**Hand-over note after the visit: brick-built ramming robot**

The customer packs robot kits for a large toy company, which asks for a lower price every year. They need a wheeled ramming robot for classroom contests: it charges an opponent, gets under it and tips it. They plan 100,000 kits a year and hope for EUR 45 a kit ex works, without cells. Pieces that also serve their other kits help them in the next price round.

**Use**
- Smooth, flat indoor floor. Opponents weigh up to 700 g and stand at least 2 mm clear of the floor.
- The ram takes a 30 N blow from the front, and 7 N of weight on top.
- Unloaded speed of at least 1.1 m/s; at least 2.4 N of push at stall.
- Turns within a 0.35 m radius, measured at its middle.
- Reads its travel in steps of 30 mm or less.
- A finger press of under 2 N starts a run. A stop key must cut the drives even if the software hangs.

**Limits**
- 360 mm long, 180 mm wide, 800 g with cells.
- Six AA cells, 9 V, 7 W at most with the drives stalled.
- Children of ten and up build it, and change its cells, without tools. EN 71-1 and EN 62115 apply.
- It carries a spare lead, which may not drag on the floor.

**Must fit their building system**
- 8 mm grid; plates 3.2 mm and bricks 9.6 mm high; studs 4.8 mm.
- Beam holes 4.9 mm; cross axles 4.8 mm with 1.8 mm arms.
- Electric plugs of 2 x 2 studs, which must work in all four turns.

Materials, processes and suppliers are open.

The designer's answer:

**What the blow asks of a brick frame**

Studs hold by friction and let go when they are prised. The 30 N blow arrives close to the floor, while the drive wheels want their axle well above it. With 70 mm tyres the axle is 35 mm up. If I run level side beams at that height and hang the ram under them on stacked bricks, the blow works on a lever of about 26 mm, or 780 N mm, and it opens stud joints.

So I lean the side beams down toward the ram and join them to a low, level keel. The joint is a pinned triangle with sides of 9, 8 and 2 studs. That closes on the grid at 11.7 degrees. The knee pins and the ram's hinge are then both 9 mm above the floor, and the blow runs along the keel into pins in shear. A pin has about 12 mm² beside its collar, so all 30 N on a single one gives 2.5 MPa. The keel is two 16-stud beams side by side.

**A ram that hardly unloads the drive wheels**

The ram is a ribbed ABS wedge, 128 mm wide and 48 mm long, with a toe 1.6 mm thick that passes under the 2 mm gap with 0.4 mm to spare. A toe of 0.6 mm would pass more easily, but could cut a finger or a bare foot in a charge, so this one is thicker and its front edge is fully rounded, with a radius of 0.8 mm. As it sits, its ramp rises at 11.5 degrees. A ramp two bricks high at that slope would be about 47 mm longer and bring the robot to some 370 mm, over the limit.

A ram fixed to the frame is simpler, but 7 N at mid-ramp then acts 77 mm ahead of the far axle, on a wheelbase of 184.5 mm. That takes 7 x 77 / 184.5 = 2.9 N off the driven wheels, which I estimate carry only about 4 N. I hinge the wedge on a cross axle instead, with its toe on the floor. The hinge then takes 3 N at 45 mm, and the wheels lose 0.7 N. A tongue stops the wedge at 6 degrees of lift.

**Steering with two motors**

Driving all four wheels needs two more motors: about 80 g more, close to the mass limit, and some 13 W at stall against the 7 W allowed. I drive two wheels and steer by their difference in speed.

The far wheels cannot then be fixed. With about 3 N on them and a friction of 0.5, dragging them sideways takes 3 x 0.5 x 0.184 = 0.28 N m, and the drives give 2.74 N x 0.065 m = 0.18 N m at stall. So both balloon wheels turn freely on one castor, with 12.8 mm of trail. Its kingpin is held below by the keel and above by a prow, and four pinned uprights lock the prow to the keel. The two nearer the kingpin also stop the castor at 33 degrees each way. The radius is (197.3 cos 33° - 12.8) / sin 33° = 280 mm.

**Drive: torque, speed and width**

The bought motor is a flat can, 24.4 mm across, with 5200 rpm free and 5 mN m and 0.36 A at stall. Each spur stage is 27 : 11.
- Two stages give only 1.3 N of push.
- Four stages give 0.5 m/s.
- Three give 14.8 : 1. At the wheel, after four meshes of 90%, that is 5 x 14.8 x 0.656, or just over 48 mN m, so 2 x 0.048 / 0.035 = 2.7 N. Speed is 352 rpm, or 1.29 m/s.

The last stage sees 11 N at its teeth, so its face is 3.2 mm wide where the other two have 1.6 mm.

A wheel straight on the motor's shaft would hang the robot's weight on a small plastic bearing. With the motors in line and separate wheel bearings, each side needs 32 mm of motor, 16 of joiner, 16 of beams and 30 of wheel: 188 mm in all, too wide. So the motors lie back to back above the axle, and each drives its half-axle through an open pair of 24-tooth gears. The half-axle turns in two beams. The wheel's middle overhangs them by 33 mm, and 2 N there bends the axle with 2 x 33 / 7.5 = 9 MPa.

The motor stack is five bricks high between its lower and upper pin holes. That is 48 mm, or six grid steps, so a seven-hole upright pins top to bottom and keeps the studs from parting.

**Counting, starting and stopping**

Price decides that only the right wheel is counted. The sensor stands on top of the motor stack. A 24-tooth gear would put its axle just 3 mm above the sensor's underside; a 40-tooth gear lifts it to 11.4 mm. A four-bladed rotor and two light forks give 16 counts a turn, so 9.6 a wheel turn and 220 / 9.6 = 23 mm a count.

The start button works a bought 1.6 N switch. The red key drops the supply latch itself, without the microcontroller. A thermistor in each motor trips at 0.3 A, below the stall current, and a 1.1 A resettable fuse guards the supply against a short circuit.

**Leads**

Each pole of a port has three fingers, one of them round the corner, so a plug conducts in all four turns. The sensors' plugs face sideways, which keeps their leads off the keys and display. The spare lead is wound on four pulleys that form two 12 mm bays behind the drive axle, and its loose lower plug hangs clear of the floor.

**Making it at 100,000 a year**

Nearly everything is injection moulded, and the price aim pushes me to few tools that serve many places. One friction pin is used 35 times, and three lengths of studless beam make the triangles, the prow's locks and the motor uprights.
- Bricks, beams and housings are ABS. Deep walls get 0.6 degrees of draft, and the holes of studded beams need side cores.
- Pins and axles are acetal, which snaps and runs dry. The open gears are PA6.
- Tyres are TPE, moulded 2.2% under their seats so that they grip.
- Stud contacts are stamped brass, plug blades phosphor bronze, and cell leaves spring steel.

The motor cans, dowels, thermistors, light forks, resistor, switch, key pills, display, supply connector and screws are bought.

**Building and service**

The motors, sensors, plugs and controller come closed. The child builds the keel with castor, prow and ram, pins on the triangles, then adds the side beams with their half-axles. Cross beams, motors and uprights follow, then sensors, controller, cable store, wheels and leads. For new cells the four plugs come off, the controller lifts off its studs, and two clips free its base.

**Check against the brief**

The changes called for below are not yet in the model, the longer powered arm among them.

- Length 323 mm of 360 including the wound leads, width 160 mm of 180: met.
- Mass about 700 g by estimate, under the limit: to be weighed.
- Speed: 1.29 m/s at the motors' free speed on a full 9 V. Gear drag and tired cells use up part of the margin: to be tested.
- Push: the drives give 2.7 N at stall, but the tyres need a friction near 0.7 to pass it on. To be tested. Losses in diode, bridge and thermistor must be worked out: below 7.9 V at the motors, push falls under the 2.4 N asked. The thermistors end a long stall; the rated push is 1.1 N.
- Tipping an opponent: missed. The ramp ends about 11 mm up, so an edge 2 mm clear rises 9 mm, which tilts a robot 160 mm wide by 3 degrees and does not turn it over. Swinging up the ram itself, whose toe is 57 mm from a hinge 9 mm up, would give 24 degrees at most, so a longer powered arm must be added before tools are cut; it may run only while the drives are off, to stay within 7 W, and is to be worked out against length, mass and price. Getting under the opponent: to be tested. One edge carries 3.5 N. At a friction of 0.2 it takes 3.5 x (tan 22.9° + 0.2) = 2.2 N, at 0.3 about 2.9 N, so a run-up is needed on some floors. It cannot push under a whole 7 N robot from standstill.
- 30 N blow: pins (2.5 MPa) and hinge axle (15 x 8 / 7.5 = 16 MPa) have ample strength for a central blow, as acetal yields near 60. On one end of the ram, one lug takes 15 + 30 x 60 / 24 = 90 N and the axle 96 MPa: missed, so the axle must be steel. The whole frame is to be tested. There is no crush zone, and a wall hit at full speed may knock stud-held pieces off; which need pins is to be worked out.
- 7 N on the ram: to be tested.
- Turning radius 0.28 m at the drive axle, 0.31 m at the robot's middle, within 0.35 m: met by geometry. In reverse the castor swings out to its stop, so it does not back up straight.
- Travel step 23 mm, 30 allowed: met. The left wheel is not counted.
- Start force: 1.6 N is the switch's nominal value; its spread and the button's friction are to be tested. The green key that first switches the supply on takes about 2 N, so its web must be thinner. Stop without software: planned in the board's latch circuit, which is not drawn, and to be tested.
- Power: (0.72 + 0.04) A x 9 V = 6.8 W at the motors' nominal stall current. With so little margin, their spread is to be tested, and the bridges' limit of 0.74 A each must come down to 0.36 A.
- Tool-free building: met by layout, as all joints left to the child press or snap; to be tried with children. Cell change: not shown. The clips lie 1 mm deep in windows 2.2 mm high, out of a fingertip's reach, so windows and clips must be taller.
- Fit with the building system: met on nominal sizes. The 0.02 mm of grip a side is to be tested on moulded pieces. Plugs touch in all four turns, but two swap the poles, so the rotation sensor needs a rectifier.
- Spare lead: clear of the floor as wound, but only friction holds the winding, and the loose lower plug hangs close to the right wheel's spokes and must be parked on studs: to be tested.
- EN 71-1 and EN 62115: to be tested, the ram's toe and its two corners first, since they can still meet a finger or a bare foot in a charge. The corners are square and must be rounded. How well the rounded toe gets under an opponent is to be tested too.
- EUR 45: not costed, and which pieces other kits share is still to be asked of the buyer. The single counter, two motors, shared pieces and repeated gear ratio serve it.

The keel clears the floor by only 3.2 mm, so carpet is out.

design.py (build123d, millimetres) builds the pieces and their assembly, and ends with product, the parts list, where each made piece names the folder of its shop programs. Its other words: bodies: what moves as one, the first standing still; joins: how the copies of a body hold; joints: a tree, each at 0 in the pose drawn; stops: copies that meet at the end of a range; couples: gears, screws, belts and cables; followers: pushed along until they touch; rolls: how it runs on the floor; cables: drawn only; order: each copy with the way it comes from, and how far; show: about six seconds of the product at work; along: threaded on before the wire is fixed; yearly: how many are made in a year; spec: the ratings, loads, sizes and flows of such a product; drives: what moves each axis. Part 1 of 3:

FILE: design.py
"""LEGO wheeled ramming robot: two geared motors, two wide driven wheels, two balloon wheels on a castor and a wedge ram."""

import math
from functools import cache

from build123d import *


# ---- The building system: stud, beam hole and cross axle are the LEGO System and Technic faces
PITCH = 8.0
PLATE = 3.2
BRICK = 3 * PLATE
GAP = 0.1  # a piece ends this far inside its grid cell
STUD_D, STUD_H, STUD_BORE, STUD_LEAD_IN = 4.8, 1.7, 3.0, 0.2
CLUTCH = 0.02  # interference a side of every stud, pin and axle; the system's moulds hold 0.01
GRIP = STUD_D / 2 - CLUTCH  # from a stud's middle to the wall or tube that grips it
WALL = PITCH / 2 - GAP - GRIP
ROOF = 1.2
SOCKET = PLATE - ROOF
TUBE_R, TUBE_BORE = PITCH / math.sqrt(2) - GRIP, 4.6
POST_R, POST_BORE = PITCH / 2 - GRIP, 1.4
DRAFT = 0.6  # degrees on every deep wall
LEAN = math.tan(math.radians(DRAFT))
WHEEL_LEAN = math.tan(math.radians(1))  # on the wheels' large round walls
WIDE = PITCH - 2 * GAP  # a piece one stud wide
HOLE_D, HOLE_Z, HOLE_BOSS = 4.9, 5.8, 6.9
RECESS_D, RECESS = 6.2, 0.8
AXLE_D, AXLE_ARM, AXLE_LAND = 4.8, 1.8, 2.8  # land: what a long cross hole grips with on each side of the parting
STOP_D, STOP_T = 6.0, 0.7
BUSH_D, BUSH_WAIST, BUSH_FLANGE = 7.4, 6.8, 1.1
PIN_BORE, PIN_BEAD, PIN_SLOT, PIN_SLOT_L = 3.1, 5.5, 1.1, 5.2
LEAD_IN = 0.3
SLOPE_W, SLOPE_L, SLOPE_TOE, SLOPE_ROUND, SLOPE_RIB, SLOPE_TONGUE = 16 * PITCH, 6 * PITCH, 1.5, 0.8, 1.1, (2.5, 1.0)  # the toe is 1.6 thick where its round meets the ramp
SLOPE_EYE, SLOPE_BACK = 7.4, 8.5  # the hinge lies so far above its sole and behind its back wall
DOME_D, DOME_H = 7.0, 3.6
PULLEY_D, PULLEY_T, PULLEY_DRUM = 20.6, 2.0, 13.0
BLOCK_REACH = 12.0  # store block, from its eye to its seat

# ---- Open gears
MODULE, DRIVE_TEETH, COUNT_TEETH = 1.0, 24, 40
GEAR_FACE, GEAR_WEB, GEAR_RIM, GEAR_BACKLASH = 3.8, 1.6, 1.5, 0.16
PRESSURE_ANGLE = 20

# ---- Wheels
TYRE_R, TYRE_W, TYRE_SHOULDER = 35.0, 30.0, 32.2
TREAD_LOOPS, TREAD_DEPTH = 12, 0.6
# One loop of the tread: (in from the shoulder, along the circumference)
LOOP_OUTER = [(-1, 6.3), (4.5, 5.3), (11, 2.8), (15.3, -0.3), (16.4, -2.6), (14.5, -4.0), (10, -4.5), (4.5, -5.2), (-1, -5.6)]
LOOP_INNER = [(-1, 4.8), (5, 3.4), (9.7, 0.4), (11.4, -2.2), (10, -3.1), (5, -3.9), (-1, -4.3)]
LOOP_EYE, LOOP_LINK = (13.6, -1.4), 4.5
RIM_R, RIM_WALL, RIM_BAND = 29.6, 1.4, 0.5
TYRE_WALL, TYRE_BEAD = 2.4, 2.8
STRETCH = 0.022  # the tyres are moulded this much under their seats
SPOKES, SPOKE_Z, SPOKE_T, SPOKE_EDGE = 3, 26.0, 1.6, 3.0
SPOKE = [(1, -3.6), (31, -1), (26, 16), (-1, 3.8)]  # swept outline, from the hub out
HUB_D, HUB_Z = 8.4, 14.0
BALLOON_R, BALLOON_SECTION, BALLOON_WALL, KNOB_H, KNOBS = 34.5, 19.0, 2.4, 1.2, 14
KNOB_ROWS = [(-66, -42), (-40, -14), (-12, 12), (14, 40), (42, 66)]  # degrees round the section
BEAD_R, BEAD_STEP, BEAD_Z, FAR_HUB_W, BALLOON_W = 21.6, 1.0, 13.5, 33.0, 33.8
FAR_BOSS = (-18.4, 4.0)

# ---- LEGO 9 V connector face: each pole has a finger in the outer side of two studs, and a third round the corner, so a plug conducts in all four turns
STRIP_T, BEND_R, FINGER_W, FINGER_H, FINGER_SLOT = 0.2, 0.8, 2.6, 1.6, 0.6
BITE = 0.04  # each edge of a contact's finger or tab cuts so far into its slot; its barbs are drawn as a plain edge
FINGER_Y = PITCH / 2 + STUD_D / 2  # the fingers' outer face
FLAT_Y = FINGER_Y - STRIP_T + CLUTCH
WING_R = 0.4
WING_X = FINGER_Y - STRIP_T - WING_R  # where the bend round the corner begins
BAR_H, BAR_DROP, TAIL_X, TAIL_W, TAIL_H, TAIL_SHOULDER = 1.8, 3.0, 2.5, 1.0, 2.6, 1.8  # drop: from the roof to the shoulder that stands on a board
BLADE_SLOT, BLADE_EAR, BLADE_SPLIT = 1.0, 0.55, 1.0
PLUG_RIB, PLUG_PIP, PLUG_PIP_X = 1.5, 1.0, 4.8
BLADE_L, BLADE_NOTCH, BLADE_LEGS, BLADE_FLARE, BLADE_ROOM, BLADE_PIVOT = 12.0, 0.6, (6.8, 0.4), 25, 0.5, 4.4
LEAD_D, LEAD_GRIP = 1.5, 1.3  # one core, and the gap that squeezes it where it leaves a housing
LEAD_Z = PLATE + LEAD_GRIP / 2
TOOTH_XS, TOOTH_H = (3.5, 5.2), SOCKET - LEAD_GRIP  # a tooth of the cap, one of the base and the mouth each pinch the lead, and lock it in a kink
PEG_D, PEG_HEAD, PEG_HEAD_T = 2.85, 4.4, 0.6

# ---- Geared motor: shaft along +x, underside on z = 0
DRIVE_CENTRES, COUNT_CENTRES = MODULE * DRIVE_TEETH, MODULE * (DRIVE_TEETH + COUNT_TEETH) / 2
MOTOR_BASE, SENSOR_BASE = 7 * PLATE, 18 * PLATE
WHEEL_Z = BRICK + HOLE_Z
SHAFT_Z = WHEEL_Z + math.sqrt(DRIVE_CENTRES**2 - PITCH**2) - MOTOR_BASE
MOTOR_HALF = 2 * PITCH - GAP
MOTOR_SEAM, MOTOR_TOP, MOTOR_HUMP = 7 * PLATE, 8 * PLATE, 10 * PLATE
SEAM_X, SEAM_R, SEAM_GAP = -12.4, 2.5, 0.1
MOTOR_INSIDE, MOTOR_FRONT = 13.7, 14.1
RAIL_H, RAIL_DEPTH = 1.6, 0.7
BELLY_R = SHAFT_Z + PLATE
CATCH_X, CATCH_W, CATCH_Z, CATCH_H = 5.6, 3.0, 13.0, 1.6  # 8 mm of the arm bend: 1.3% of strain
BARB, CATCH_PLAY = 0.5, 0.15
CORE_D, CORE_L, CORE_X, CORE_BOSS, CORE_SHAFT, CORE_TAB = 24.4, 10.2, -1.8, 6.0, 2.0, 8.0
CORE_HOLE, CORE_PCD, CORE_HOLE_ANGLE = 1.4, 16.0, 150  # the can's two M1.7 mounting holes
FINE_MODULE, PINION_TEETH, WHEEL_TEETH, FINE_SHIFT, FINE_BACKLASH = 0.4, 11, 27, 0.3, 0.07
FINE_CENTRES, STAGE = FINE_MODULE * (PINION_TEETH + WHEEL_TEETH) / 2, WHEEL_TEETH / PINION_TEETH
PIN_ANGLES = (5, -55)
FINE_FACE, LAST_FACE, FINE_STEP, FINE_X = 1.6, 3.2, 2.2, -0.3  # the last stage bears 11 N at stall: 29 MPa in its teeth
OUTPUT_X = FINE_X + 2 * FINE_STEP
FIRST_PINION, SECOND_PINION, END_PLAY = FINE_STEP + FINE_FACE + 0.1, FINE_STEP + LAST_FACE + 0.3, 0.15  # each cluster's length
GATE_X, GROOVE_R, GROOVE_DEPTH = 2.9, 3.7, 0.45  # a cluster's gate lies outside its thrust face, the first one's over a groove in the rear cheek
THRUST_R, THRUST_ARC = (3.15, 4.55), (70, 240)  # the wall behind the output wheel
DOWEL_D, DOWEL_L, JOURNAL_D, JOURNAL_PLAY = 1.5, 12.0, 5.3, 0.16
CHEEK_T, CHEEK_FOOT, CHEEK_TOP, COLLAR_D = 1.35, PLATE + 0.15, 21.3, 3.4
CHEEK_STEP = OUTPUT_X + LAST_FACE + 0.45 - CORE_X
FRONT_STEP = MOTOR_FRONT - CORE_X - CHEEK_STEP
SPIGOT_D, SPIGOT_L = 7.3, 1.6
CHEEK_POSTS, CHEEK_POST_D = [(-10, -8), (-10, 2), (11.5, -10.2)], 2.6

# ---- Sensors: length along x
ROTOR_X, ROTOR_Z = -PITCH, MOTOR_BASE + SHAFT_Z + math.sqrt(COUNT_CENTRES**2 - PITCH**2) - SENSOR_BASE
ROTOR_R, ROTOR_L, ROTOR_HUB, VANES, VANE_T = 5.8, 12.2, 6.4, 4, 1.0
SEAT_R, SEAT_Y, SEAT_WALL, SADDLE_W, AXLE_WAY = 3.25, 4.8, 1.3, 5.0, 5.3  # the hub's two bearings
SENSOR_BOARD, SENSOR_PEG, SENSOR_PEG_D, BOARD_NOTCH = (26.2, 12.2, 1.2), (8.6, 0), 2.0, (5.8, 1.6, 0.6)  # notch: width, depth, corner
FORK, FORK_SLOT, FORK_DEPTH, FORK_BEAM = (2.6, 4.5, 3.8), 2.0, 2.8, 0.75  # the beam lies so far under the top
FORK_X = (ROTOR_Z - PLATE - SENSOR_BOARD[2] - FORK[2] + FORK_BEAM) * math.tan(math.radians(135 / VANES))  # 3/4 of a vane's pitch apart; a vane reaches 1 mm past each beam
SENSOR_PADS, SENSOR_LEAD_Z, SENSOR_RIB_X = [(11.7, -2.6), (11.7, 2.6)], 5.3, 12.4
TOUCH_H = 4 * PLATE
LATCH_Y, LATCH_W, LATCH_Z, LATCH_H, TONGUE_X = 4.4, 2.6, 5.6, 1.0, 10.6
BUTTON_D, BUTTON_Z, BUTTON_TRAVEL = 3.4, 6.2, 1.3
SWITCH_X, SWITCH_W, SWITCH_BODY, SWITCH_H = 7.6, 6.0, 3.5, 5.0
RESISTOR_D, RESISTOR_L = 1.8, 3.4

# ---- Controller: 12 x 8 studs, length along x
CASE_SPLIT, CASE_H, CASE_LIP = 2 * BRICK, 4 * BRICK, 2.0
CELL_D, CELL_L, CELL_PITCH, CELL_Z = 14.3, 50.3, 14.5, 10.6
CELL_XS = [(k - 2.5) * CELL_PITCH for k in range(6)]
LEAF_W, LEAF_BAR, LEAF_TAB, LEAF_LEGS, LEAF_BENDS = 5.0, 1.8, 4.0, (2.3, 6.2, 2.2), (13, -38)
LEAF_FREE = 6.5  # degrees further than it sits: 0.7 mm and 3.5 N, and over 1 N on the shortest cell
CLIP_W, CLIP_Z, CLIP_H = 10.0, 12.4, 2.2
PORTS = [(x, y) for x in (-3 * PITCH, 3 * PITCH) for y in (-2 * PITCH, 0, 2 * PITCH)]
CASE_SCREWS, CASE_BOSS_D = [(x, y) for x in (-2 * CELL_PITCH, 2 * CELL_PITCH) for y in (-2 * PITCH, 2 * PITCH)], 5.0
MAIN_BOARD = (88.0, 59.0, 1.6)
BOARD_TOP = CASE_H - ROOF - BAR_DROP
BOARD_POSTS = [(x, y) for x in (-41, 41) for y in (-22, 22)] + [(0, -24), (0, 24), (-12, 0), (12, 0)]
PAD_HOLE = 1.2
SUPPLY_AT, SUPPLY_PITCH, SUPPLY_HOLE, SUPPLY_SOCKET, SUPPLY_MATED = (-35, 23), 2.0, 0.75, (5.9, 4.5, 6.0), 8.0  # JST PH, two ways
SUPPLY_PADS = [(SUPPLY_AT[0] + s * SUPPLY_PITCH / 2, SUPPLY_AT[1]) for s in (1, -1)]
DISPLAY, DISPLAY_WINDOW = (20.0, 36.0, BAR_DROP), (14.0, 31.0)
KEYS, KEY_D, KEY_FOOT = [(x, y) for x in (-6, 6) for y in (-24, 24)], 4.6, 9.6
KEY_WEB, KEY_STROKE, PILL_D, PILL_T = 0.6, 0.8, 3.0, 0.5
IR_WINDOW, IR_X, SLIT_XS, SLIT_H = (24.0, 14.4), 30.0, (9, 12, 15, 18, 21), 9.0  # the window lies in the -y wall, clear of the ram

# ---- Chassis: x across, y back from the near face, z up from the lowest beam; it leans toward the ram
KNEE, KNEE_BACK, KNEE_LEVEL, KNEE_LINK = 17, 9, 8, 2  # studs: where the keel's line of holes crosses the side beams', and the three sides of the pinned triangle
RAKE = math.degrees(math.acos((KNEE_BACK**2 + KNEE_LEVEL**2 - KNEE_LINK**2) / (2 * KNEE_BACK * KNEE_LEVEL)))  # about 12 degrees, which leaves the keel level
WHEEL_Y, SHAFT_Y, COUNTER_Y = PITCH, 2 * PITCH, PITCH
GEAR_X, RIM_X = 36.2, 50.2
UPRIGHT_X = 3 * PITCH
STORE_Y, STORE_Z, STORE_BAY = -PITCH - BLOCK_REACH, HOLE_Z + 3 * PITCH, 12.0
TOP_HOLE_Z = 5 * BRICK + HOLE_Z
CASE_Y, CASE_Z = 10 * PITCH, 2 * BRICK

# ---- Keel: level, y from the castor's kingpin, z up from its underside
KINGPIN, RAM_HINGE = 9, 4  # studs: ahead of the knee, and ahead of the kingpin
TRAIL, SWING, DECK_LEVEL = 4 * PLATE, 33, 11  # the balloon axle lies so far behind the kingpin; degrees each way; plates up to the castor's thrust face
FAR_X, FAR_Z = 46.5, DECK_LEVEL * PLATE - WIDE / 2
RAM_LIFT = 6  # degrees


# ======== Features that the pieces share

ON = (Align.CENTER, Align.CENTER, Align.MIN)
UNDER = (Align.CENTER, Align.CENTER, Align.MAX)


def grid(nx, ny, z=0.0, x=0.0):
    """The middles of nx by ny grid cells."""
    return [(x + (i - (nx - 1) / 2) * PITCH, (j - (ny - 1) / 2) * PITCH, z) for i in range(nx) for j in range(ny)]


def slab(x0, x1, y0, y1, z0, z1, taper=0.0, mode=Mode.ADD):
    """A rectangle at z0, extruded up or down to z1; a taper narrows it on the way."""
    with BuildSketch(Plane.XY.offset(z0)) as outline:
        with Locations(((x0 + x1) / 2, (y0 + y1) / 2)):
            Rectangle(abs(x1 - x0), abs(y1 - y0))
    if not taper:
        return extrude(outline.sketch, z1 - z0, mode=mode)
    less = 2 * abs(z1 - z0) * math.tan(math.radians(taper))
    with BuildSketch(Plane.XY.offset(z1)) as end:
        with Locations(((x0 + x1) / 2, (y0 + y1) / 2)):
            Rectangle(abs(x1 - x0) - less, abs(y1 - y0) - less)
    return loft([outline.sketch.face(), end.sketch.face()], ruled=True, mode=mode)


def prism(plane, corners, amount, both=False, mode=Mode.ADD):
    with BuildSketch(plane) as outline:
        Polygon(*corners, align=None)
    return extrude(outline.sketch, amount, dir=plane.z_dir, both=both, mode=mode)


def turned(profile, mode=Mode.ADD):
    """An outline of (radius, z) revolved about z."""
    with BuildSketch(Plane.XZ) as section:
        Polygon(*profile, align=None)
    return revolve(section.sketch, Axis.Z, mode=mode)


def block(nx, ny, z0, z1, inset=0.0, mode=Mode.ADD):
    """The drafted body of nx by ny studs, or with an inset the room inside it."""
    a, b = nx * PITCH / 2 - GAP - inset, ny * PITCH / 2 - GAP - inset
    return slab(-a, a, -b, b, z0, z1, DRAFT if abs(z1 - z0) > PLATE + 0.01 else 0, mode)


def studs(points, hollow=False):
    with BuildPart(mode=Mode.PRIVATE) as stud:
        Cylinder(STUD_D / 2, STUD_H, align=ON)
        chamfer(stud.edges().sort_by(Axis.Z)[-1], STUD_LEAD_IN)
        if hollow:
            Cylinder(STUD_BORE / 2, STUD_H, align=ON, mode=Mode.SUBTRACT)
    with Locations(*points):
        add(stud.part)


def tubes(points, depth, outer=TUBE_R, bore=TUBE_BORE):
    """Clamping tubes, from the underside up to the roof."""
    with Locations(*points):
        if depth > PLATE:
            Cone(outer, outer + depth * LEAN, depth, align=ON)
            Cone(bore / 2, bore / 2 - depth * LEAN, depth, align=ON, mode=Mode.SUBTRACT)
        else:
            Cylinder(outer, depth, align=ON)
            Cylinder(bore / 2, depth, align=ON, mode=Mode.SUBTRACT)


def underside(nx, ny, depth):
    """Hollows a piece from below, and sets the tubes or posts that grip the studs under it."""
    block(nx, ny, 0, depth, WALL, Mode.SUBTRACT)
    if ny > 1:
        tubes(grid(nx - 1, ny - 1), depth)
    else:
        tubes(grid(nx - 1, 1), depth, POST_R, POST_BORE)


def beam_holes(places, drafted=False):
    """Technic holes along the z of each place, recessed at both ends."""
    step, lean = WIDE / 2 - RECESS, LEAN * drafted
    half = [(HOLE_D / 2 + step * lean, step), (RECESS_D / 2, step), (RECESS_D / 2 + 2 * RECESS * lean, WIDE / 2 + GAP), (0, WIDE / 2 + GAP)]
    with BuildPart(mode=Mode.PRIVATE) as hole:
        turned([*((r, -z) for r, z in half[::-1]), *[(HOLE_D / 2, 0)] * drafted, *half])
    with Locations(*places):
        add(hole.part, mode=Mode.SUBTRACT)


def cross(d, arm, z=0.0):
    with BuildSketch(Plane.XY.offset(z)) as section:
        Rectangle(d + 1, arm)
        Rectangle(arm, d + 1)
        Circle(d / 2, mode=Mode.INTERSECT)
    return section.sketch


def cross_hole(z0, z1, parting=None, plane=Plane.XY):
    """Grips a cross axle all round; a long one grips by its land at the parting, and opens by the draft beyond."""
    section = lambda z, wider=0.0: (plane * cross(AXLE_D - 2 * CLUTCH + wider, AXLE_ARM - 2 * CLUTCH + wider, z)).face()
    low, high = (z0, z1) if parting is None else (max(z0, parting - AXLE_LAND), min(z1, parting + AXLE_LAND))
    extrude(section(low), high - low, dir=plane.z_dir, mode=Mode.SUBTRACT)
    for land, end in ((low, z0), (high, z1)):
        if land != end:
            loft([section(land), section(end, 2 * abs(end - land) * LEAN)], ruled=True, mode=Mode.SUBTRACT)


def cross_shaft(z0, z1):
    """A cross axle whose end at z1 has a lead-in."""
    way, r = math.copysign(1, z1 - z0), AXLE_D / 2
    extrude(cross(AXLE_D, AXLE_ARM, z0), z1 - z0)
    turned([(r - 2 * LEAD_IN, z1 + way * LEAD_IN), (r + LEAD_IN, z1 + way * LEAD_IN), (r + LEAD_IN, z1 - way * 2 * LEAD_IN)], Mode.SUBTRACT)


def polar(radius, degrees):
    return radius * math.cos(math.radians(degrees)), radius * math.sin(math.radians(degrees))


def gear_outline(module, teeth, backlash, z=0.0, shift=0.0):
    """Involute teeth, the first on +x."""
    pitch, angle = module * teeth / 2, math.radians(PRESSURE_ANGLE)
    base, tip, root = pitch * math.cos(angle), pitch + (0.9 + shift) * module, pitch - (1.2 - shift) * module
    involute = lambda a: math.tan(a) - a
    thickness = module * (math.pi / 2 + 2 * shift * math.tan(angle)) - backlash / 2
    half = lambda r: math.degrees(thickness / (2 * pitch) + involute(angle) - involute(math.acos(min(base / r, 1))))
    flank, step = (root, (pitch + base) / 2 + shift * module, tip), 360 / teeth
    with BuildSketch(Plane.XY.offset(z)) as outline:
        with BuildLine():
            for k in range(teeth):
                up, down = ([polar(r, k * step + side * half(r)) for r in flank] for side in (-1, 1))
                ThreePointArc(*up)
                Line(up[2], down[2])
                ThreePointArc(*down)
                Line(down[0], polar(root, (k + 1) * step - half(root)))
        make_face()
    return outline.sketch


# ======== Bricks, plates and beams: length along x, underside on z = 0


@cache
def make_brick(nx, ny, height=BRICK):
    with BuildPart() as brick:
        block(nx, ny, 0, height)
        underside(nx, ny, height - ROOF)
        studs(grid(nx, ny, height))
    return brick.part


@cache
def make_beam(n):
    holes = grid(n - 1, 1, HOLE_Z)
    with BuildPart() as beam:
        block(n, 1, 0, BRICK)
        block(n, 1, 0, BRICK - ROOF, WALL, Mode.SUBTRACT)
        with Locations(*holes):
            Cylinder(HOLE_BOSS / 2, WIDE - WALL, rotation=(90, 0, 0))
            Box(HOLE_BOSS, WIDE - WALL, BRICK - HOLE_Z - ROOF / 2, align=ON)
        with Locations(*grid(n - 1, 1)):
            Cylinder(POST_R, HOLE_Z - HOLE_D / 2 - 0.2, align=ON)
            Cylinder(POST_BORE / 2, SOCKET, align=ON, mode=Mode.SUBTRACT)
        beam_holes([Location(p, (90, 0, 0)) for p in holes])
        studs(grid(n, 1, BRICK), hollow=True)
    return beam.part


def make_beam_2(): return make_beam(2)
def make_beam_4(): return make_beam(4)
def make_beam_8(): return make_beam(8)
def make_beam_16(): return make_beam(16)
def make_brick_1x4(): return make_brick(4, 1)
def make_brick_2x2(): return make_brick(2, 2)
def make_plate_1x4(): return make_brick(4, 1, PLATE)
def make_plate_2x2(): return make_brick(2, 2, PLATE)
def make_plate_2x4(): return make_brick(4, 2, PLATE)
def make_plate_2x6(): return make_brick(6, 2, PLATE)


@cache
def make_slope():
    """A ribbed ramp of 16 x 6 studs, its sole on z = 0 and its toe at +y; two lugs behind it grip a cross axle along x, and a tongue between them is its stop"""
    a, toe, r = SLOPE_W / 2 - GAP, SLOPE_BACK + SLOPE_L, BUSH_D / 2
    ramp = lambda drop: [(SLOPE_BACK - 1, BRICK - drop), (SLOPE_BACK + WALL, BRICK - drop), (toe, SLOPE_TOE - drop), (toe + 1, SLOPE_TOE - drop), (toe + 1, BRICK + 1), (SLOPE_BACK - 1, BRICK + 1)]
    with BuildPart(mode=Mode.PRIVATE) as room:
        slab(WALL - a, a - WALL, SLOPE_BACK + WALL + 0.5, toe - PITCH, 0, BRICK, DRAFT)
        for x in (1.5 * PITCH, 3.5 * PITCH, 5.5 * PITCH):
            for side in (-1, 1):
                slab(side * x - SLOPE_RIB / 2, side * x + SLOPE_RIB / 2, SLOPE_BACK, toe, 0, BRICK, -DRAFT, Mode.SUBTRACT)
        prism(Plane.YZ, ramp(WALL), SLOPE_W, both=True, mode=Mode.SUBTRACT)
    with BuildPart(mode=Mode.PRIVATE) as lug:
        with BuildSketch(Plane.YZ):
            with Locations((0, SLOPE_EYE)):
                Circle(r)
            Polygon((0, SLOPE_EYE - r), (SLOPE_BACK + 1, PLATE / 2), (SLOPE_BACK + 1, BRICK), (0, SLOPE_EYE + r), align=None)
        extrude(amount=PITCH, both=True)
        prism(Plane.XZ, [(s * (WIDE / 2 - abs(z - SLOPE_EYE) * LEAN), z) for s, z in ((1, 0), (1, SLOPE_EYE), (1, 2 * BRICK), (-1, 2 * BRICK), (-1, SLOPE_EYE), (-1, 0))], 2 * PITCH, both=True, mode=Mode.INTERSECT)
        slab(2 - WIDE / 2, WIDE / 2 - 2, r + 0.6, SLOPE_BACK - 1.2, 0, BRICK - WALL, DRAFT, Mode.SUBTRACT)
        cross_hole(-PITCH, PITCH, plane=Plane.YZ.shift_origin((0, 0, SLOPE_EYE)))
    with BuildPart() as slope:
        slab(-a, a, SLOPE_BACK, toe + 1, 0, BRICK, DRAFT)
        with BuildSketch(Plane.YZ) as outline:
            Polygon((SLOPE_BACK - 1, 0), (toe, 0), *ramp(0)[2::-1], align=None)
            fillet(outline.vertices().group_by(Axis.X)[-1], SLOPE_ROUND)
        extrude(outline.sketch, SLOPE_W, both=True, mode=Mode.INTERSECT)
        add(room.part, mode=Mode.SUBTRACT)
        slab(-PITCH + 1, PITCH - 1, SLOPE_BACK - SLOPE_TONGUE[0], SLOPE_BACK + 1, 0, SLOPE_TONGUE[1])
        with GridLocations(3 * PITCH, 0, 2, 1):
            add(lug.part)
    return slope.part


@cache
def make_round_plate():
    """Each stud below is gripped between the tube and a notch of the rim."""
    r = PITCH - GAP
    with BuildPart() as plate:
        turned([(0, 0), (TUBE_R, 0), (TUBE_R, SOCKET), (r - WALL, SOCKET), (r - WALL, 0), (r + 1, 0), (r + 1, PLATE), (0, PLATE)])
        studs(grid(2, 2, PLATE))
        Cylinder(r, BRICK, align=ON, mode=Mode.INTERSECT)
        with BuildSketch() as notches:
            with GridLocations(PITCH, PITCH, 2, 2):
                Circle(GRIP)
            with PolarLocations(r, 4, 45):
                Rectangle(PLATE, STUD_D - 1)
            Circle(TUBE_R + 1, mode=Mode.SUBTRACT)
        extrude(notches.sketch, SOCKET, mode=Mode.SUBTRACT)
        cross_hole(0, PLATE)
    return plate.part


@cache
def make_dome():
    with BuildPart() as dome:
        Cylinder(DOME_D / 2, DOME_H, align=ON)
        fillet(dome.edges().sort_by(Axis.Z)[-1], 2.6)
        turned([(0, 0), (GRIP, 0), (GRIP, STUD_H + 0.05), (GRIP - 1, DOME_H - ROOF), (0, DOME_H - ROOF)], Mode.SUBTRACT)
    return dome.part


# ======== Axles, pins and what goes on them: axis along z, middle at the origin


@cache
def make_axle(n):
    with BuildPart() as axle:
        cross_shaft(0, n * PITCH / 2 - GAP)
        mirror(about=Plane.XY)
    return axle.part


def make_axle_3(): return make_axle(3)
def make_axle_4(): return make_axle(4)
def make_axle_8(): return make_axle(8)


@cache
def make_stop_axle():
    """Five studs long from its stop at z = 0, which runs in the recess of a beam hole"""
    with BuildPart() as axle:
        Cylinder(STOP_D / 2, STOP_T, align=ON)
        cross_shaft(STOP_T, 5 * PITCH - 2 * GAP)
    return axle.part


def barrel(d, length):
    """A round body, fullest at the parting in its middle."""
    end = d / 2 - length / 2 * LEAN
    turned([(0, -length / 2), (end, -length / 2), (d / 2, 0), (end, length / 2), (0, length / 2)])


@cache
def make_sleeve():
    with BuildPart() as sleeve:
        barrel(BUSH_D, WIDE)
        beam_holes([(0, 0, 0)], drafted=True)
    return sleeve.part


@cache
def make_joiner():
    with BuildPart() as joiner:
        barrel(BUSH_D, WIDE + PITCH)
        cross_hole(-PITCH, PITCH, 0)
    return joiner.part


@cache
def make_pulley():
    """A flange on z = 0 with half of the drum above it."""
    drum = PITCH - GAP
    with BuildPart() as pulley:
        Cylinder(PULLEY_D / 2, PULLEY_T, align=ON)
        fillet(pulley.edges().filter_by(GeomType.CIRCLE), 0.6)
        Cone(PULLEY_DRUM / 2, PULLEY_DRUM / 2 - drum * LEAN, drum, align=ON)
        hollow = [(BUSH_D / 2 - 0.1, PULLEY_T), (PULLEY_DRUM / 2 - 1.3, PULLEY_T), (PULLEY_DRUM / 2 - 1.2, drum), (BUSH_D / 2 - 0.2, drum)]
        turned(hollow, Mode.SUBTRACT)
        cross_hole(0, drum, PULLEY_T / 2)
    return pulley.part


def spool(length):
    a, r, waist = length / 2, BUSH_D / 2, BUSH_WAIST / 2
    turned([(0, -a), (r, -a), (r, BUSH_FLANGE - a), (waist, BUSH_FLANGE + 0.4 - a), (waist, a - BUSH_FLANGE - 0.4), (r, a - BUSH_FLANGE), (r, a), (0, a)])


@cache
def make_bush():
    with BuildPart() as bush:
        spool(WIDE / 2)
        cross_hole(-PITCH, PITCH)
    return bush.part


@cache
def make_store_block():
    """An eye about z, and a socket for a cross axle along +x."""
    mouth = Plane.YZ.offset(BLOCK_REACH - GAP)
    with BuildPart() as connector:
        spool(WIDE)
        with Locations(mouth):
            Cylinder(BUSH_D / 2 - GAP, BLOCK_REACH - GAP - HOLE_D / 2, align=UNDER)
        Cylinder(HOLE_D / 2, PITCH, mode=Mode.SUBTRACT)
        cross_hole(-PITCH, 0, -PITCH, mouth)
    return connector.part


def pin_half():
    """From the collar to the bead, along +z: it rubs in a beam hole and snaps into the far recess. The oval bead is ramped both ways."""
    end, r, neck = PITCH - GAP, HOLE_D / 2 + CLUTCH, PITCH - GAP - RECESS
    turned([(0, 0), (STOP_D / 2, 0), (STOP_D / 2, STOP_T), (r, STOP_T), (r, neck), (PIN_BEAD / 2 + 0.15, end - 0.5), (r - 0.1, end), (0, end)])
    with BuildSketch(Plane.XY.offset(neck)) as outside:
        Circle(STOP_D)
        SlotOverall(PIN_BEAD, 2 * r + 0.02, mode=Mode.SUBTRACT)
    extrude(outside.sketch, RECESS, mode=Mode.SUBTRACT)
    Cone(PIN_BORE / 2 - end * LEAN, PIN_BORE / 2, end, align=ON, mode=Mode.SUBTRACT)
    slab(-PIN_SLOT / 2, PIN_SLOT / 2, -STOP_D, STOP_D, end - PIN_SLOT_L, end, mode=Mode.SUBTRACT)


@cache
def make_pin():
    with BuildPart() as pin:
        pin_half()
        mirror(about=Plane.XY)
    return pin.part


@cache
def make_axle_pin():
    with BuildPart() as pin:
        pin_half()
        with Locations((0, 0, -0.05)):
            Cylinder(STOP_D / 2, STOP_T, align=ON)
        cross_shaft(0, GAP - PITCH)
    return pin.part


@cache
def make_upright(n):
    """A studless beam along x, its holes along z."""
    with BuildPart() as upright:
        with BuildSketch() as outline:
            SlotCenterToCenter((n - 1) * PITCH, BUSH_D)
        extrude(outline.sketch, WIDE / 2, both=True, taper=DRAFT)
        beam_holes(grid(n, 1), drafted=True)
    return upright.part


def make_upright_3(): return make_upright(3)
def make_upright_7(): return make_upright(7)
def make_upright_11(): return make_upright(11)


def gear_wheel(teeth, eyes):
    """Toothed rim, web, and a hub of ringed pin holes round the cross hole."""
    inside = MODULE * (teeth / 2 - 1.2) - GEAR_RIM
    extrude(gear_outline(MODULE, teeth, GEAR_BACKLASH, -GEAR_FACE / 2), GEAR_FACE)
    for way in (1, -1):
        with Locations((0, 0, way * GEAR_WEB / 2)):
            Cylinder(inside, GEAR_FACE, align=ON if way > 0 else UNDER, mode=Mode.SUBTRACT)
    Cylinder(BUSH_D / 2, WIDE)
    with Locations(*eyes):
        Cylinder(HOLE_BOSS / 2, WIDE - 1.0)
        Cylinder(HOLE_D / 2, WIDE, mode=Mode.SUBTRACT)
    cross_hole(-WIDE / 2, WIDE / 2)


@cache
def make_gear_24():
    with BuildPart() as gear:
        gear_wheel(DRIVE_TEETH, grid(2, 2))
    return gear.part


@cache
def make_gear_40():
    with BuildPart() as gear:
        gear_wheel(COUNT_TEETH, [p for p in grid(4, 4) if math.hypot(*p) < 2 * PITCH])
    return gear.part


# ======== Wheels: axis along z


BAND_Z = TYRE_W / 2 - TYRE_BEAD  # the rim's raised band keeps the tyre's two beads apart
RIM_CROWN = RIM_R + RIM_BAND + BAND_Z * WHEEL_LEAN


@cache
def make_rim():
    """The open side lies on z = 0; three swept channel spokes carry the hub."""
    bore, face = RIM_R - RIM_WALL, SPOKE_Z + SPOKE_T
    waist = bore - SPOKE_Z * WHEEL_LEAN
    half = [(RIM_R, TYRE_W / 2), (RIM_R + 0.05, BAND_Z), (RIM_R + RIM_BAND, BAND_Z)]
    seat = [*half, (RIM_CROWN, 0), *((r, -z) for r, z in half[::-1])]
    with BuildPart(mode=Mode.PRIVATE) as spoke:
        with BuildSketch(Plane.XY.offset(SPOKE_Z)) as outline:
            Polygon(*SPOKE, align=None)
        extrude(outline.sketch, SPOKE_T)
        extrude(outline.sketch, -SPOKE_Z, taper=DRAFT)
        with BuildSketch() as channel:
            Polygon(*SPOKE, align=None)
            offset(amount=-RIM_WALL, kind=Kind.INTERSECTION)
        extrude(channel.sketch, SPOKE_Z, taper=DRAFT, mode=Mode.SUBTRACT)
        turned([(HUB_D / 2 - 1, HUB_Z + 1), (HUB_D / 2 + 8, HUB_Z), (bore + 0.5, SPOKE_EDGE), (bore + 0.5, face), (HUB_D / 2 - 1, face)], Mode.INTERSECT)
    with BuildPart() as rim:
        turned([(bore, 0), (waist, SPOKE_Z), (waist + 0.3, TYRE_W), *((r, z + TYRE_W / 2) for r, z in seat)])
        with PolarLocations(0, SPOKES):
            add(spoke.part)
        turned([(0, HUB_Z), (HUB_D / 2, HUB_Z), (HUB_D / 2 + 0.25, SPOKE_Z + 0.5), (HUB_D / 2, face + 1), (0, face + 1)])
        cross_hole(HUB_Z, TYRE_W, SPOKE_Z)
    return rim.part


def tread_skin(depth):
    """The ring that lies outside a groove's floor."""
    a = TYRE_W / 2
    with BuildSketch(Plane.XZ) as section:
        with BuildLine():
            ThreePointArc((TYRE_SHOULDER - depth - 0.15, -a - 0.5), (TYRE_R - depth, 0), (TYRE_SHOULDER - depth - 0.15, a + 0.5))
            Polyline((TYRE_SHOULDER - depth - 0.15, a + 0.5), (TYRE_R + 1, a + 0.5), (TYRE_R + 1, -a - 0.5), (TYRE_SHOULDER - depth - 0.15, -a - 0.5))
        make_face()
    return section.sketch


@cache
def make_wide_tyre():
    """A shell on two beads, with a staggered tread of looped grooves."""
    a, step, bead = TYRE_W / 2, 360 / TREAD_LOOPS, RIM_R * (1 - STRETCH)
    crown = (a**2 + (TYRE_R - TYRE_SHOULDER) ** 2) / (2 * (TYRE_R - TYRE_SHOULDER))
    ceiling = TYRE_R - TYRE_WALL - (TYRE_R - TYRE_SHOULDER) * (BAND_Z / a) ** 2
    with BuildPart(mode=Mode.PRIVATE) as loop:
        with BuildSketch(Plane((RIM_R, 0, -a), x_dir=(0, 0, 1), z_dir=(1, 0, 0))) as groove:
            for line, mode in ((LOOP_OUTER, Mode.ADD), (LOOP_INNER, Mode.SUBTRACT)):
                with BuildLine():
                    Spline(*line)
                    Line(line[-1], line[0])
                make_face(mode=mode)
            with Locations(LOOP_EYE):
                Ellipse(1.4, 0.7, rotation=-45, mode=Mode.SUBTRACT)
        extrude(groove.sketch, PITCH, dir=(1, 0, 0))
        revolve(Rot(0, 0, -step) * tread_skin(TREAD_DEPTH), Axis.Z, 2 * step, mode=Mode.INTERSECT)
    with BuildPart(mode=Mode.PRIVATE) as link:
        with BuildSketch(Plane.XZ) as section:
            with Locations(Pos(TYRE_R - crown, 0) * Rot(0, 0, math.degrees(math.asin((LOOP_LINK - a) / crown))) * Pos(crown, 0)):
                Polygon((-0.45, -0.35), (0.45, -0.75), (0.45, 0.75), (-0.45, 0.35), align=None)
        revolve(Rot(0, 0, 0.27 * step) * section.sketch, Axis.Z, 0.46 * step)
    with BuildPart() as tyre:
        with BuildSketch(Plane.XZ):
            with BuildLine():
                for s in (-1, 1):
                    Polyline((TYRE_SHOULDER, s * a), (RIM_R, s * a), (bead, s * (a - 1.2)), (bead, s * BAND_Z), (ceiling, s * BAND_Z))
                ThreePointArc((ceiling, -BAND_Z), (TYRE_R - TYRE_WALL, 0), (ceiling, BAND_Z))
                ThreePointArc((TYRE_SHOULDER, -a), (TYRE_R, 0), (TYRE_SHOULDER, a))
            make_face()
        revolve(axis=Axis.Z)
        for cut in (loop.part, link.part):
            with PolarLocations(0, TREAD_LOOPS, step / 2):
                add(cut, mode=Mode.SUBTRACT)
            with PolarLocations(0, TREAD_LOOPS, step):
                add(cut.mirror(Plane.XY), mode=Mode.SUBTRACT)
    return tyre.part


@cache
def make_balloon_hub():
    a, bore, band = FAR_HUB_W / 2, BEAD_R - RIM_WALL, BEAD_R + BEAD_STEP
    half = [(band + BEAD_Z * WHEEL_LEAN, 0), (band, BEAD_Z), (BEAD_R + 0.1, BEAD_Z), (BEAD_R, a), (bore, a), (bore - a * WHEEL_LEAN, SPOKE_T / 2), (0, SPOKE_T / 2)]
    with BuildPart() as hub:
        turned(half + [(r, -z) for r, z in half[:0:-1]])
        turned([(0, FAR_BOSS[0]), (BUSH_D / 2, FAR_BOSS[0]), (BUSH_D / 2 + 0.25, 0), (BUSH_D / 2, FAR_BOSS[1]), (0, FAR_BOSS[1])])
        with PolarLocations(PITCH + 1, 6):
            Cylinder(HOLE_D / 2, PLATE, mode=Mode.SUBTRACT)
        cross_hole(*FAR_BOSS, 0)
    return hub.part


@cache
def make_balloon_tyre():
    """A hollow ring of round section with a chequer of knobs; its beads hug the hub's band, and stretch by 46% to leave the mould's core."""
    middle, carcass, step = BALLOON_R - BALLOON_SECTION, BALLOON_SECTION - KNOB_H, 360 / KNOBS
    at = lambda r, degrees: Vector(middle, 0) + polar(r, degrees)
    with BuildPart() as tyre:
        with BuildSketch(Plane.XZ):
            with Locations((middle, 0)):
                Circle(carcass)
                Circle(carcass - BALLOON_WALL, mode=Mode.SUBTRACT)
            with Locations(*[(BEAD_R + 0.5, s * (BEAD_Z + 1 - CLUTCH)) for s in (-1, 1)]):
                Rectangle(3, 2)
            Rectangle(2 * BEAD_R * (1 - STRETCH), 4 * BALLOON_SECTION, mode=Mode.SUBTRACT)
            split(bisect_by=Plane.YZ)
        revolve(axis=Axis.Z)
        for row, (a, b) in enumerate(KNOB_ROWS):
            with BuildSketch(Plane.XZ, mode=Mode.PRIVATE) as section:
                with BuildLine():
                    ThreePointArc(at(BALLOON_SECTION, a), at(BALLOON_SECTION, (a + b) / 2), at(BALLOON_SECTION, b))
                    Polyline(at(BALLOON_SECTION, b), at(carcass - 0.8, b), at(carcass - 0.8, a), at(BALLOON_SECTION, a))
                make_face()
                Rectangle(4 * BALLOON_R, BALLOON_W, mode=Mode.INTERSECT)
            knob = revolve(section.sketch, Axis.Z, 0.64 * step, mode=Mode.PRIVATE)
            with PolarLocations(0, KNOBS, step * (row % 2 / 2 - 0.32)):
                add(knob)
    return tyre.part


# ======== Contacts and connectors


def electric_studs(ports, ribs=True):
    """Four studs on the roof at each port, with a flat and a slot for each of six fingers; under the roof a rib presses each contact home."""
    studs([port * Pos(*p) for port in ports for p in grid(2, 2)])
    places = [port * Rot(0, 0, pole + turn) * Pos(x, 0) for port in ports for pole in (0, 180) for turn, x in ((0, PITCH / 2), (0, -PITCH / 2), (-90, -PITCH / 2))]
    with Locations(*[place * Pos(0, FLAT_Y + FINGER_SLOT / 2) for place in places]):
        Box(STUD_D, FINGER_SLOT, STUD_H, align=ON, mode=Mode.SUBTRACT)
    with Locations(*[place * Pos(0, FLAT_Y + (FINGER_SLOT - STRIP_T) / 2) for place in places]):
        Box(FINGER_W, FINGER_SLOT + STRIP_T, ROOF, align=UNDER, mode=Mode.SUBTRACT)
    if ribs:
        with Locations(*[port * Pos(0, side * (FINGER_Y - CLUTCH + 0.5), -ROOF) for port in ports for side in (-1, 1)]):
            Box(FINGER_W, 1.0, SOCKET, align=UNDER)


FINGER_OUT, FINGER_IN = (PITCH + FINGER_W) / 2 + BITE, (PITCH - FINGER_W) / 2 - BITE


def fingers(root, tip):
    """The upper edge of a contact with two fingers, from +x to -x."""
    a, b = FINGER_OUT, FINGER_IN
    return [(a, root), (a, tip), (b, tip), (b, root)], [(-b, root), (-b, tip), (-a, tip), (-a, root)]


def wing_outline(low, root, tip):
    """The strip beyond the corner, with the third finger; x counts from the end of the bend."""
    near, far = WING_X - FINGER_OUT, WING_X - FINGER_IN
    return [(0, low), (far, low), (far, tip), (near, tip), (near, root), (0, root)]


def wing(low, root, tip, middle, way):
    """Bends a strip that lies about z = middle round the port's corner, toward +z or -z."""
    centre = middle + way * (WING_R + STRIP_T / 2)
    with BuildSketch(Plane.XZ.offset(-low)) as corner:
        with Locations((WING_X, centre)):
            Circle(WING_R + STRIP_T)
            Circle(WING_R, mode=Mode.SUBTRACT)
        with Locations((WING_X + 1, centre - way)):
            Rectangle(2, 2, mode=Mode.INTERSECT)
    extrude(corner.sketch, root - low, dir=(0, 1, 0))
    prism(Plane.YZ.offset(FINGER_Y - STRIP_T / 2), [(y, centre + way * x) for x, y in wing_outline(low, root, tip)], STRIP_T / 2, both=True)


def stud_contact_outline():
    """From the bend round to the bend. Only the tail's shoulder reaches the board, on its own pad; the bar stands 1.2 clear."""
    (right, left), low, foot = fingers(-ROOF, FINGER_H), -ROOF - BAR_H, -ROOF - BAR_DROP
    half = [(TAIL_SHOULDER / 2, low), (TAIL_SHOULDER / 2, foot), (TAIL_W / 2, foot), (TAIL_W / 2, foot - TAIL_H)]
    return [(WING_X, -ROOF), *right, *left[:-1], (-FINGER_OUT, low), *((TAIL_X - x, y) for x, y in half), *((TAIL_X + x, y) for x, y in half[::-1]), (WING_X, low)]


@cache
def make_stud_contact():
    """Lies flat; y = 0 is the top of the roof that its fingers pass."""
    with BuildPart() as contact:
        with BuildSketch() as outline:
            Polygon(*stud_contact_outline(), align=None)
            fillet(outline.vertices().filter_by(lambda v: v.X < WING_X - GAP), STRIP_T / 2)
        extrude(amount=STRIP_T / 2, both=True)
        wing(-ROOF - BAR_H, -ROOF, FINGER_H, 0, 1)
    return contact.part


def bent_strip(start, legs, bends):
    """The section of a strip whose middle starts at y = start and runs along +y; a positive bend turns toward +z."""
    point, heading, r = Vector(start, STRIP_T / 2), 0, BEND_R + STRIP_T / 2
    across = lambda side, degrees: Vector(polar(side, degrees + 90))
    with BuildSketch(Plane.YZ) as section:
        with BuildLine():
            for leg, bend in zip(legs, (*bends, 0)):
                end = point + polar(leg, heading)
                for side in (-STRIP_T / 2, STRIP_T / 2):
                    Line(point + across(side, heading), end + across(side, heading))
                point = end
                if bend:
                    way = math.copysign(r, bend)
                    centre = end + across(way, heading)
                    for side in (-STRIP_T / 2, STRIP_T / 2):
                        ThreePointArc(*(centre + across(side - way, heading + bend * f) for f in (0, 0.5, 1)))
                    heading += bend
                    point = centre - across(way, heading)
            Line((start, 0), (start, STRIP_T))
            Line(point - across(STRIP_T / 2, heading), point + across(STRIP_T / 2, heading))
        make_face()
    return section.sketch


BLADE_TOP, BLADE_Y = 2 * PLATE + FINGER_H, FINGER_Y + BLADE_ROOM  # BLADE_Y: the wall behind it


def blade_outline(end):
    """The connector's blade, from the bend round to the bend, with an ear that lies between the halves and a notch that cuts into the lead; y runs down to its two flared leaves."""
    a, ear, shoulder, n, slit = WING_X - 0.3, BLADE_L / 2 + BLADE_EAR, 2 * PLATE - ROOF, BLADE_NOTCH / 2, BLADE_SPLIT / 2
    right, left = fingers(shoulder, BLADE_TOP)
    notch = [(n + 0.4, shoulder), (n, shoulder - 0.6), (n, LEAD_Z - 0.3), (-n, LEAD_Z - 0.3), (-n, shoulder - 0.6), (-n - 0.4, shoulder)]
    leaves = [(-a, -end), (-slit, -end), (-slit, SOCKET), (slit, SOCKET), (slit, -end), (a, -end)]
    return [(x, -z) for x, z in [(WING_X, shoulder), *right, *notch, *left, (-ear, shoulder), (-ear, PLATE), (-a, PLATE), *leaves, (a, PLATE), (WING_X, PLATE)]]


BLADE_WING = (-PLATE, ROOF - 2 * PLATE, -BLADE_TOP)


@cache
def make_blade():
    """A leaf spring, drawn free: the fingers of the port below bend it out by its own thickness, with 6 to 10 N."""
    with BuildPart() as blade:
        extrude(bent_strip(-BLADE_TOP, BLADE_LEGS, (BLADE_FLARE,)), PITCH, both=True)
        with BuildSketch() as outline:
            Polygon(*blade_outline(1), align=None)
            fillet(outline.vertices().filter_by(lambda v: v.X < WING_X - GAP), STRIP_T / 2)
        extrude(outline.sketch, PLATE, both=True, mode=Mode.INTERSECT)
        wing(*BLADE_WING, STRIP_T / 2, -1)
    return blade.part


def lead_tooth(x, root, tip):
    """A ridge across the lead's way into a plug."""
    prism(Plane.XZ, [(x - 0.5, root), (x + 0.5, root), (x + 0.15, tip), (x - 0.15, tip)], LEAD_D + 0.6, both=True)


@cache
def make_connector_base():
    inside, hole = PITCH / 2 + GRIP, (PEG_D + 0.15) / 2
    with BuildPart() as base:
        block(2, 2, 0, PLATE)
        slab(-inside, inside, -BLADE_Y, BLADE_Y, 0, SOCKET, mode=Mode.SUBTRACT)
        Cylinder(TUBE_R, SOCKET, align=ON)
        Box(PLUG_RIB, 2 * (BLADE_Y - BLADE_SLOT), SOCKET, align=ON)
        with GridLocations(2 * PLUG_PIP_X, 0, 2, 1), Locations((0, 0, SOCKET)):
            Cylinder(PLUG_PIP / 2, 0.4, align=UNDER)
        turned([(0, 0), (TUBE_BORE / 2, 0), (TUBE_BORE / 2, PEG_HEAD_T), (hole, PEG_HEAD_T), (hole, PLATE), (0, PLATE)], Mode.SUBTRACT)
        for side in (-1, 1):
            slab(-BLADE_L / 2, BLADE_L / 2, side * (BLADE_Y - BLADE_SLOT), side * BLADE_Y, SOCKET, PLATE, mode=Mode.SUBTRACT)
        lead_tooth(TOOTH_XS[1], PLATE, PLATE + TOOTH_H)
    return base.part


@cache
def make_connector_cap(staked=True):
    """The lead leaves toward +x. The peg passes the base, and is staked hot into its tube."""
    top, notch, room = 2 * PLATE, LEAD_D + 0.15, BLADE_L / 2 + BLADE_EAR + GAP
    with BuildPart() as cap:
        block(2, 2, PLATE, top)
        slab(-room, room, -FLAT_Y - FINGER_SLOT, FLAT_Y + FINGER_SLOT, PLATE, top - ROOF, mode=Mode.SUBTRACT)
        slab(0, PITCH, -notch, notch, PLATE, PLATE + LEAD_GRIP, mode=Mode.SUBTRACT)
        with GridLocations(PITCH - FINGER_W - 2.0, 2 * (FINGER_Y + CLUTCH + 0.4), 2, 2), Locations((0, 0, BLADE_PIVOT)):
            Box(1.6, 0.8, ROOF, align=ON)  # the blades rock on these ledges
        with GridLocations(0, 2 * (FINGER_Y - STRIP_T - 0.7), 1, 2), Locations((0, 0, PLATE + LEAD_GRIP)):
            Box(2.0, 1.0, ROOF, align=ON)  # these stuff each core into its notch, and keep it there
        lead_tooth(TOOTH_XS[0], top - ROOF, top - ROOF - TOOTH_H)
        tip = 0 if staked else PEG_HEAD_T * (1 - (PEG_HEAD / PEG_D) ** 2)
        turned([(0, tip), (PEG_D / 2 - 0.03, tip), (PEG_D / 2 + 0.05, top), (0, top)])
        if staked:
            Cylinder(PEG_HEAD / 2, PEG_HEAD_T, align=ON)
        electric_studs([Pos(0, 0, top)], ribs=False)
    return cap.part


# ======== Geared motor

MOTOR_PORT = Pos(PITCH, 0, MOTOR_TOP)


def seam_outline(gap):
    """The side of the lower shell, whose upper rear corner is round."""
    with BuildSketch(Plane.XZ) as outline:
        rear = SEAM_X - gap
        Polygon((rear, PLATE), (3 * PITCH, PLATE), (3 * PITCH, MOTOR_SEAM), (rear + (MOTOR_SEAM - PLATE) * LEAN, MOTOR_SEAM), align=None)
        fillet(outline.vertices().group_by(Axis.Y)[-1].sort_by(Axis.X)[0], SEAM_R)
    return outline.sketch


def motor_body(z0, z1, x1=MOTOR_HALF):
    """Both shells follow one drafted outside."""
    less = z0 * LEAN
    slab(less - MOTOR_HALF, x1 - less, less - MOTOR_HALF, MOTOR_HALF - less, z0, z1, DRAFT)


def motor_inside(z):
    """Half the width inside the lower shell."""
    return MOTOR_INSIDE + (z - PLATE) * LEAN


@cache
def make_motor_tub():
    edge, strip, axis = MOTOR_HALF - WALL, PITCH + GAP + WALL, Plane((0, 0, SHAFT_Z), x_dir=(0, 1, 0), z_dir=(1, 0, 0))
    with BuildPart(mode=Mode.PRIVATE) as belly:
        with Locations(axis):
            Cylinder(BELLY_R, MOTOR_HALF, align=UNDER)
        slab(GAP - MOTOR_HALF, -GAP, GAP - PITCH, PITCH - GAP, -PLATE, 0, mode=Mode.INTERSECT)
    with BuildPart(mode=Mode.PRIVATE) as trough:
        with Locations(axis):
            Cylinder(BELLY_R - WALL, MOTOR_HALF, align=UNDER)
        slab(-edge, -GAP - WALL, GAP + WALL - PITCH, PITCH - GAP - WALL, PLATE, -PLATE, DRAFT, Mode.INTERSECT)
    with BuildPart(mode=Mode.PRIVATE) as rear:
        slab(-3 * PITCH, 0, -3 * PITCH, 3 * PITCH, PLATE, MOTOR_TOP)
        extrude(seam_outline(0), 4 * PITCH, both=True, mode=Mode.SUBTRACT)
    with BuildPart() as tub:
        motor_body(0, MOTOR_SEAM)
        add(rear.part, mode=Mode.SUBTRACT)
        slab(-2 * MOTOR_HALF, MOTOR_FRONT, -MOTOR_INSIDE, MOTOR_INSIDE, PLATE, MOTOR_SEAM, -DRAFT, Mode.SUBTRACT)
        add(belly.part)
        add(trough.part, mode=Mode.SUBTRACT)
        slab(GAP + WALL, edge, -edge, edge, 0, SOCKET, mode=Mode.SUBTRACT)
        tubes([(PITCH, y, 0) for y, _, _ in grid(3, 1)], SOCKET)
        rail = MOTOR_HALF - MOTOR_SEAM * LEAN - RAIL_DEPTH
        for side in (-1, 1):
            slab(-edge, -GAP - WALL, side * strip, side * edge, 0, SOCKET, mode=Mode.SUBTRACT)
            tubes([(-PITCH, side * 1.5 * PITCH, 0)], SOCKET, POST_R, POST_BORE)
            slab(0, 2 * PITCH, side * rail, side * 2 * PITCH, MOTOR_SEAM - RAIL_H, MOTOR_SEAM, mode=Mode.SUBTRACT)
        with Locations((CATCH_X, 0, CATCH_Z)):
            Box(CATCH_W + 0.4, 4 * PITCH, CATCH_H, align=ON, mode=Mode.SUBTRACT)
        with Locations(axis):
            Cylinder(SPIGOT_D / 2, 2 * PITCH, align=ON, mode=Mode.SUBTRACT)
    return tub.part

@cache
def make_motor_lid():
    """Roof, hump and rear wall; two catches snap into the tub's sides, and two ribs back the motor can and reach into its belly."""
    rear, wall, inside = WALL - MOTOR_HALF, motor_inside(MOTOR_SEAM), MOTOR_HALF - WALL - 0.1
    with BuildPart() as lid:
        motor_body(PLATE, MOTOR_TOP)
        motor_body(MOTOR_TOP, MOTOR_HUMP, 0.15)
        chamfer(lid.edges().filter_by(Axis.X).group_by(Axis.Z)[-1], 0.8)
        extrude(seam_outline(SEAM_GAP), 3 * PITCH, both=True, mode=Mode.SUBTRACT)
        slab(rear, -1.4, -inside, inside, PLATE, MOTOR_HUMP - ROOF, DRAFT, Mode.SUBTRACT)
        slab(-2, PITCH + FINGER_Y + 0.05, -wall - 0.05, wall + 0.05, MOTOR_SEAM, MOTOR_TOP - ROOF, mode=Mode.SUBTRACT)
        slab(-7.4, -1.2, -3.4, 3.4, MOTOR_HUMP - ROOF + 0.1, MOTOR_TOP + 2.4)
        prism(Plane.XZ, [(1, MOTOR_TOP + 3.1), (-1.3, MOTOR_TOP + 3.1), (-7.2, MOTOR_HUMP + 0.8), (1, MOTOR_HUMP + 0.8)], 2.2, both=True, mode=Mode.SUBTRACT)
        for side in (-1, 1):
            slab(rear - 0.6, CORE_X - CORE_L - 0.05, side * 3.5, side * 5.1, MOTOR_HUMP - ROOF, PLATE, DRAFT)
            slab(rear + 0.05, rear + 1.0, side * 3.82, side * 4.78, PLATE, 0.6)
            face = motor_inside(CATCH_Z) - 0.03
            catch = [(face - 1.2, MOTOR_TOP - ROOF), (face - 1.0, CATCH_Z + 0.1), (face - 0.05, CATCH_Z + 0.1), (face + BARB, CATCH_Z + 1.0), (face + BARB, CATCH_Z + CATCH_H - CATCH_PLAY), (face, CATCH_Z + CATCH_H - CATCH_PLAY), (face, MOTOR_SEAM), (wall + 0.5, MOTOR_SEAM), (wall + 0.5, MOTOR_TOP - ROOF)]
            with BuildPart(mode=Mode.PRIVATE) as arm:
                prism(Plane.YZ.offset(CATCH_X), [(side * y, z) for y, z in catch], CATCH_W, both=True)
                slab(CATCH_X - CATCH_W / 2, CATCH_X + CATCH_W / 2, -3 * PITCH, 3 * PITCH, MOTOR_TOP - ROOF, CATCH_Z, DRAFT, Mode.INTERSECT)
            add(arm.part)
        studs([p for p in grid(2, 4, MOTOR_TOP, PITCH) if abs(p[1]) > PITCH])
        studs([p for p in grid(2, 4, MOTOR_HUMP, -PITCH) if p[0] < -PITCH or abs(p[1]) > PITCH])
        electric_studs([MOTOR_PORT])
    return lid.part


DOWELS = [polar(FINE_CENTRES, a) for a in PIN_ANGLES]


def cheek(post):
    """A plate of the gear frame, about the shaft, with three spacer posts."""
    low, top, horn = CHEEK_FOOT - SHAFT_Z, CHEEK_TOP - SHAFT_Z, MOTOR_TOP - ROOF - SHAFT_Z
    half = [(motor_inside(PLATE) - CLUTCH, low), (motor_inside(MOTOR_TOP - ROOF) - CLUTCH, horn), (MOTOR_INSIDE - 1.4, horn), (MOTOR_INSIDE - 1.4, top)]
    prism(Plane.XY, half + [(-x, y) for x, y in half[::-1]], CHEEK_T)
    with Locations(*CHEEK_POSTS):
        Cone(CHEEK_POST_D / 2, CHEEK_POST_D / 2 - post * LEAN, post, align=ON)


def collars(points, z):
    """Round the dowels, from the cheek's back to z."""
    with Locations(*points):
        Cone(COLLAR_D / 2, COLLAR_D / 2 - abs(z) * LEAN, abs(z), rotation=(0 if z > 0 else 180, 0, 0), align=ON)


def dowel_holes(z):
    with Locations(*[(x, y, z) for x, y in DOWELS]):
        Cylinder((DOWEL_D - CLUTCH) / 2, DOWEL_L, align=UNDER, mode=Mode.SUBTRACT)


@cache
def make_rear_cheek():
    """Centres the motor can by its boss; two pegs in the can's mounting holes take its torque.

    A wall half round the pinion is the output wheel's thrust face: pushed against it, the wheel stays 0.25 clear of the first cluster.
    """
    (inner, outer), (start, end), top = THRUST_R, THRUST_ARC, OUTPUT_X - CORE_X - GAP
    with BuildPart() as plate:
        cheek(CHEEK_STEP)
        with BuildSketch(Plane.XZ.rotated((0, 0, (start - end) / 2))) as section:
            Polygon((inner, 0), (outer, 0), (outer - top * LEAN, top), (inner + top * LEAN, top), align=None)
        with BuildPart(mode=Mode.PRIVATE) as wall:
            revolve(section.sketch, Axis.Z, end - start)
            slab(outer * math.cos(math.radians(end - start) / 2) + 0.2, PITCH, -PITCH, PITCH, 0, top, DRAFT, Mode.INTERSECT)
        with Locations(Rot(0, 0, (start + end) / 2)):
            add(wall.part)
        with Locations((*DOWELS[0], CHEEK_T)):
            Cylinder(GROOVE_R, GROOVE_DEPTH, align=UNDER, mode=Mode.SUBTRACT)
            Cylinder(COLLAR_D / 2, GROOVE_DEPTH, align=UNDER)
        collars(DOWELS[1:], CHEEK_T + FINE_STEP)
        dowel_holes(PITCH)
        with PolarLocations(CORE_PCD / 2, 2, CORE_HOLE_ANGLE):
            Cylinder(CORE_HOLE / 2 - 0.08, 1.0, align=UNDER)
        Cylinder(CORE_BOSS / 2 - CLUTCH, PITCH, mode=Mode.SUBTRACT)
    return plate.part


@cache
def make_front_cheek():
    """Its long bush carries the output shaft, and is pressed into the tub's front wall; blind holes trap the dowels against the can."""
    r, end, bore = SPIGOT_D / 2 + 1.5 * CLUTCH, FRONT_STEP + SPIGOT_L, (JOURNAL_D + JOURNAL_PLAY) / 2
    depth = DOWEL_L + 2 * GAP - CHEEK_STEP
    with BuildPart() as plate:
        cheek(FRONT_STEP)
        collars(DOWELS[:1], FINE_X + FIRST_PINION + END_PLAY - CORE_X - CHEEK_STEP)
        collars(DOWELS, depth + 1.0)
        dowel_holes(depth)
        turned([(0, 0), (r + 0.3, 0), (r + 0.2, FRONT_STEP), (r, FRONT_STEP), (r, end - LEAD_IN), (r - 0.15, end), (0, end)])
        Cone(bore + end * LEAN, bore, end, align=ON, mode=Mode.SUBTRACT)
    return plate.part


def fine_pinion(z0, z1):
    extrude(gear_outline(FINE_MODULE, PINION_TEETH, FINE_BACKLASH, z0, FINE_SHIFT), z1 - z0)


def fine_wheel(face):
    extrude(gear_outline(FINE_MODULE, WHEEL_TEETH, FINE_BACKLASH, 0, -FINE_SHIFT), face)


@cache
def make_motor_pinion():
    with BuildPart() as pinion:
        fine_pinion(0, FINE_FACE + 0.4)
        Cylinder(CORE_SHAFT / 2 - CLUTCH, PITCH, mode=Mode.SUBTRACT)
    return pinion.part


@cache
def make_cluster(length):
    with BuildPart() as cluster:
        fine_wheel(FINE_FACE)
        fine_pinion(FINE_FACE, length)
        Cylinder(DOWEL_D / 2 + 0.04, 2 * PITCH, mode=Mode.SUBTRACT)
    return cluster.part


def make_first_cluster(): return make_cluster(FIRST_PINION)
def make_second_cluster(): return make_cluster(SECOND_PINION)


@cache
def make_output_shaft():
    shoulder = 2 * PITCH + 0.3 - OUTPUT_X
    with BuildPart() as shaft:
        fine_wheel(LAST_FACE)
        Cone(JOURNAL_D / 2 + (shoulder - 0.6) * LEAN, JOURNAL_D / 2 - 0.6 * LEAN, shoulder, align=ON)
        cross_shaft(shoulder, shoulder + WIDE)
        Cone(1.2, 1.2 - shoulder * LEAN, shoulder - 1.5, align=ON, mode=Mode.SUBTRACT)
    return shaft.part
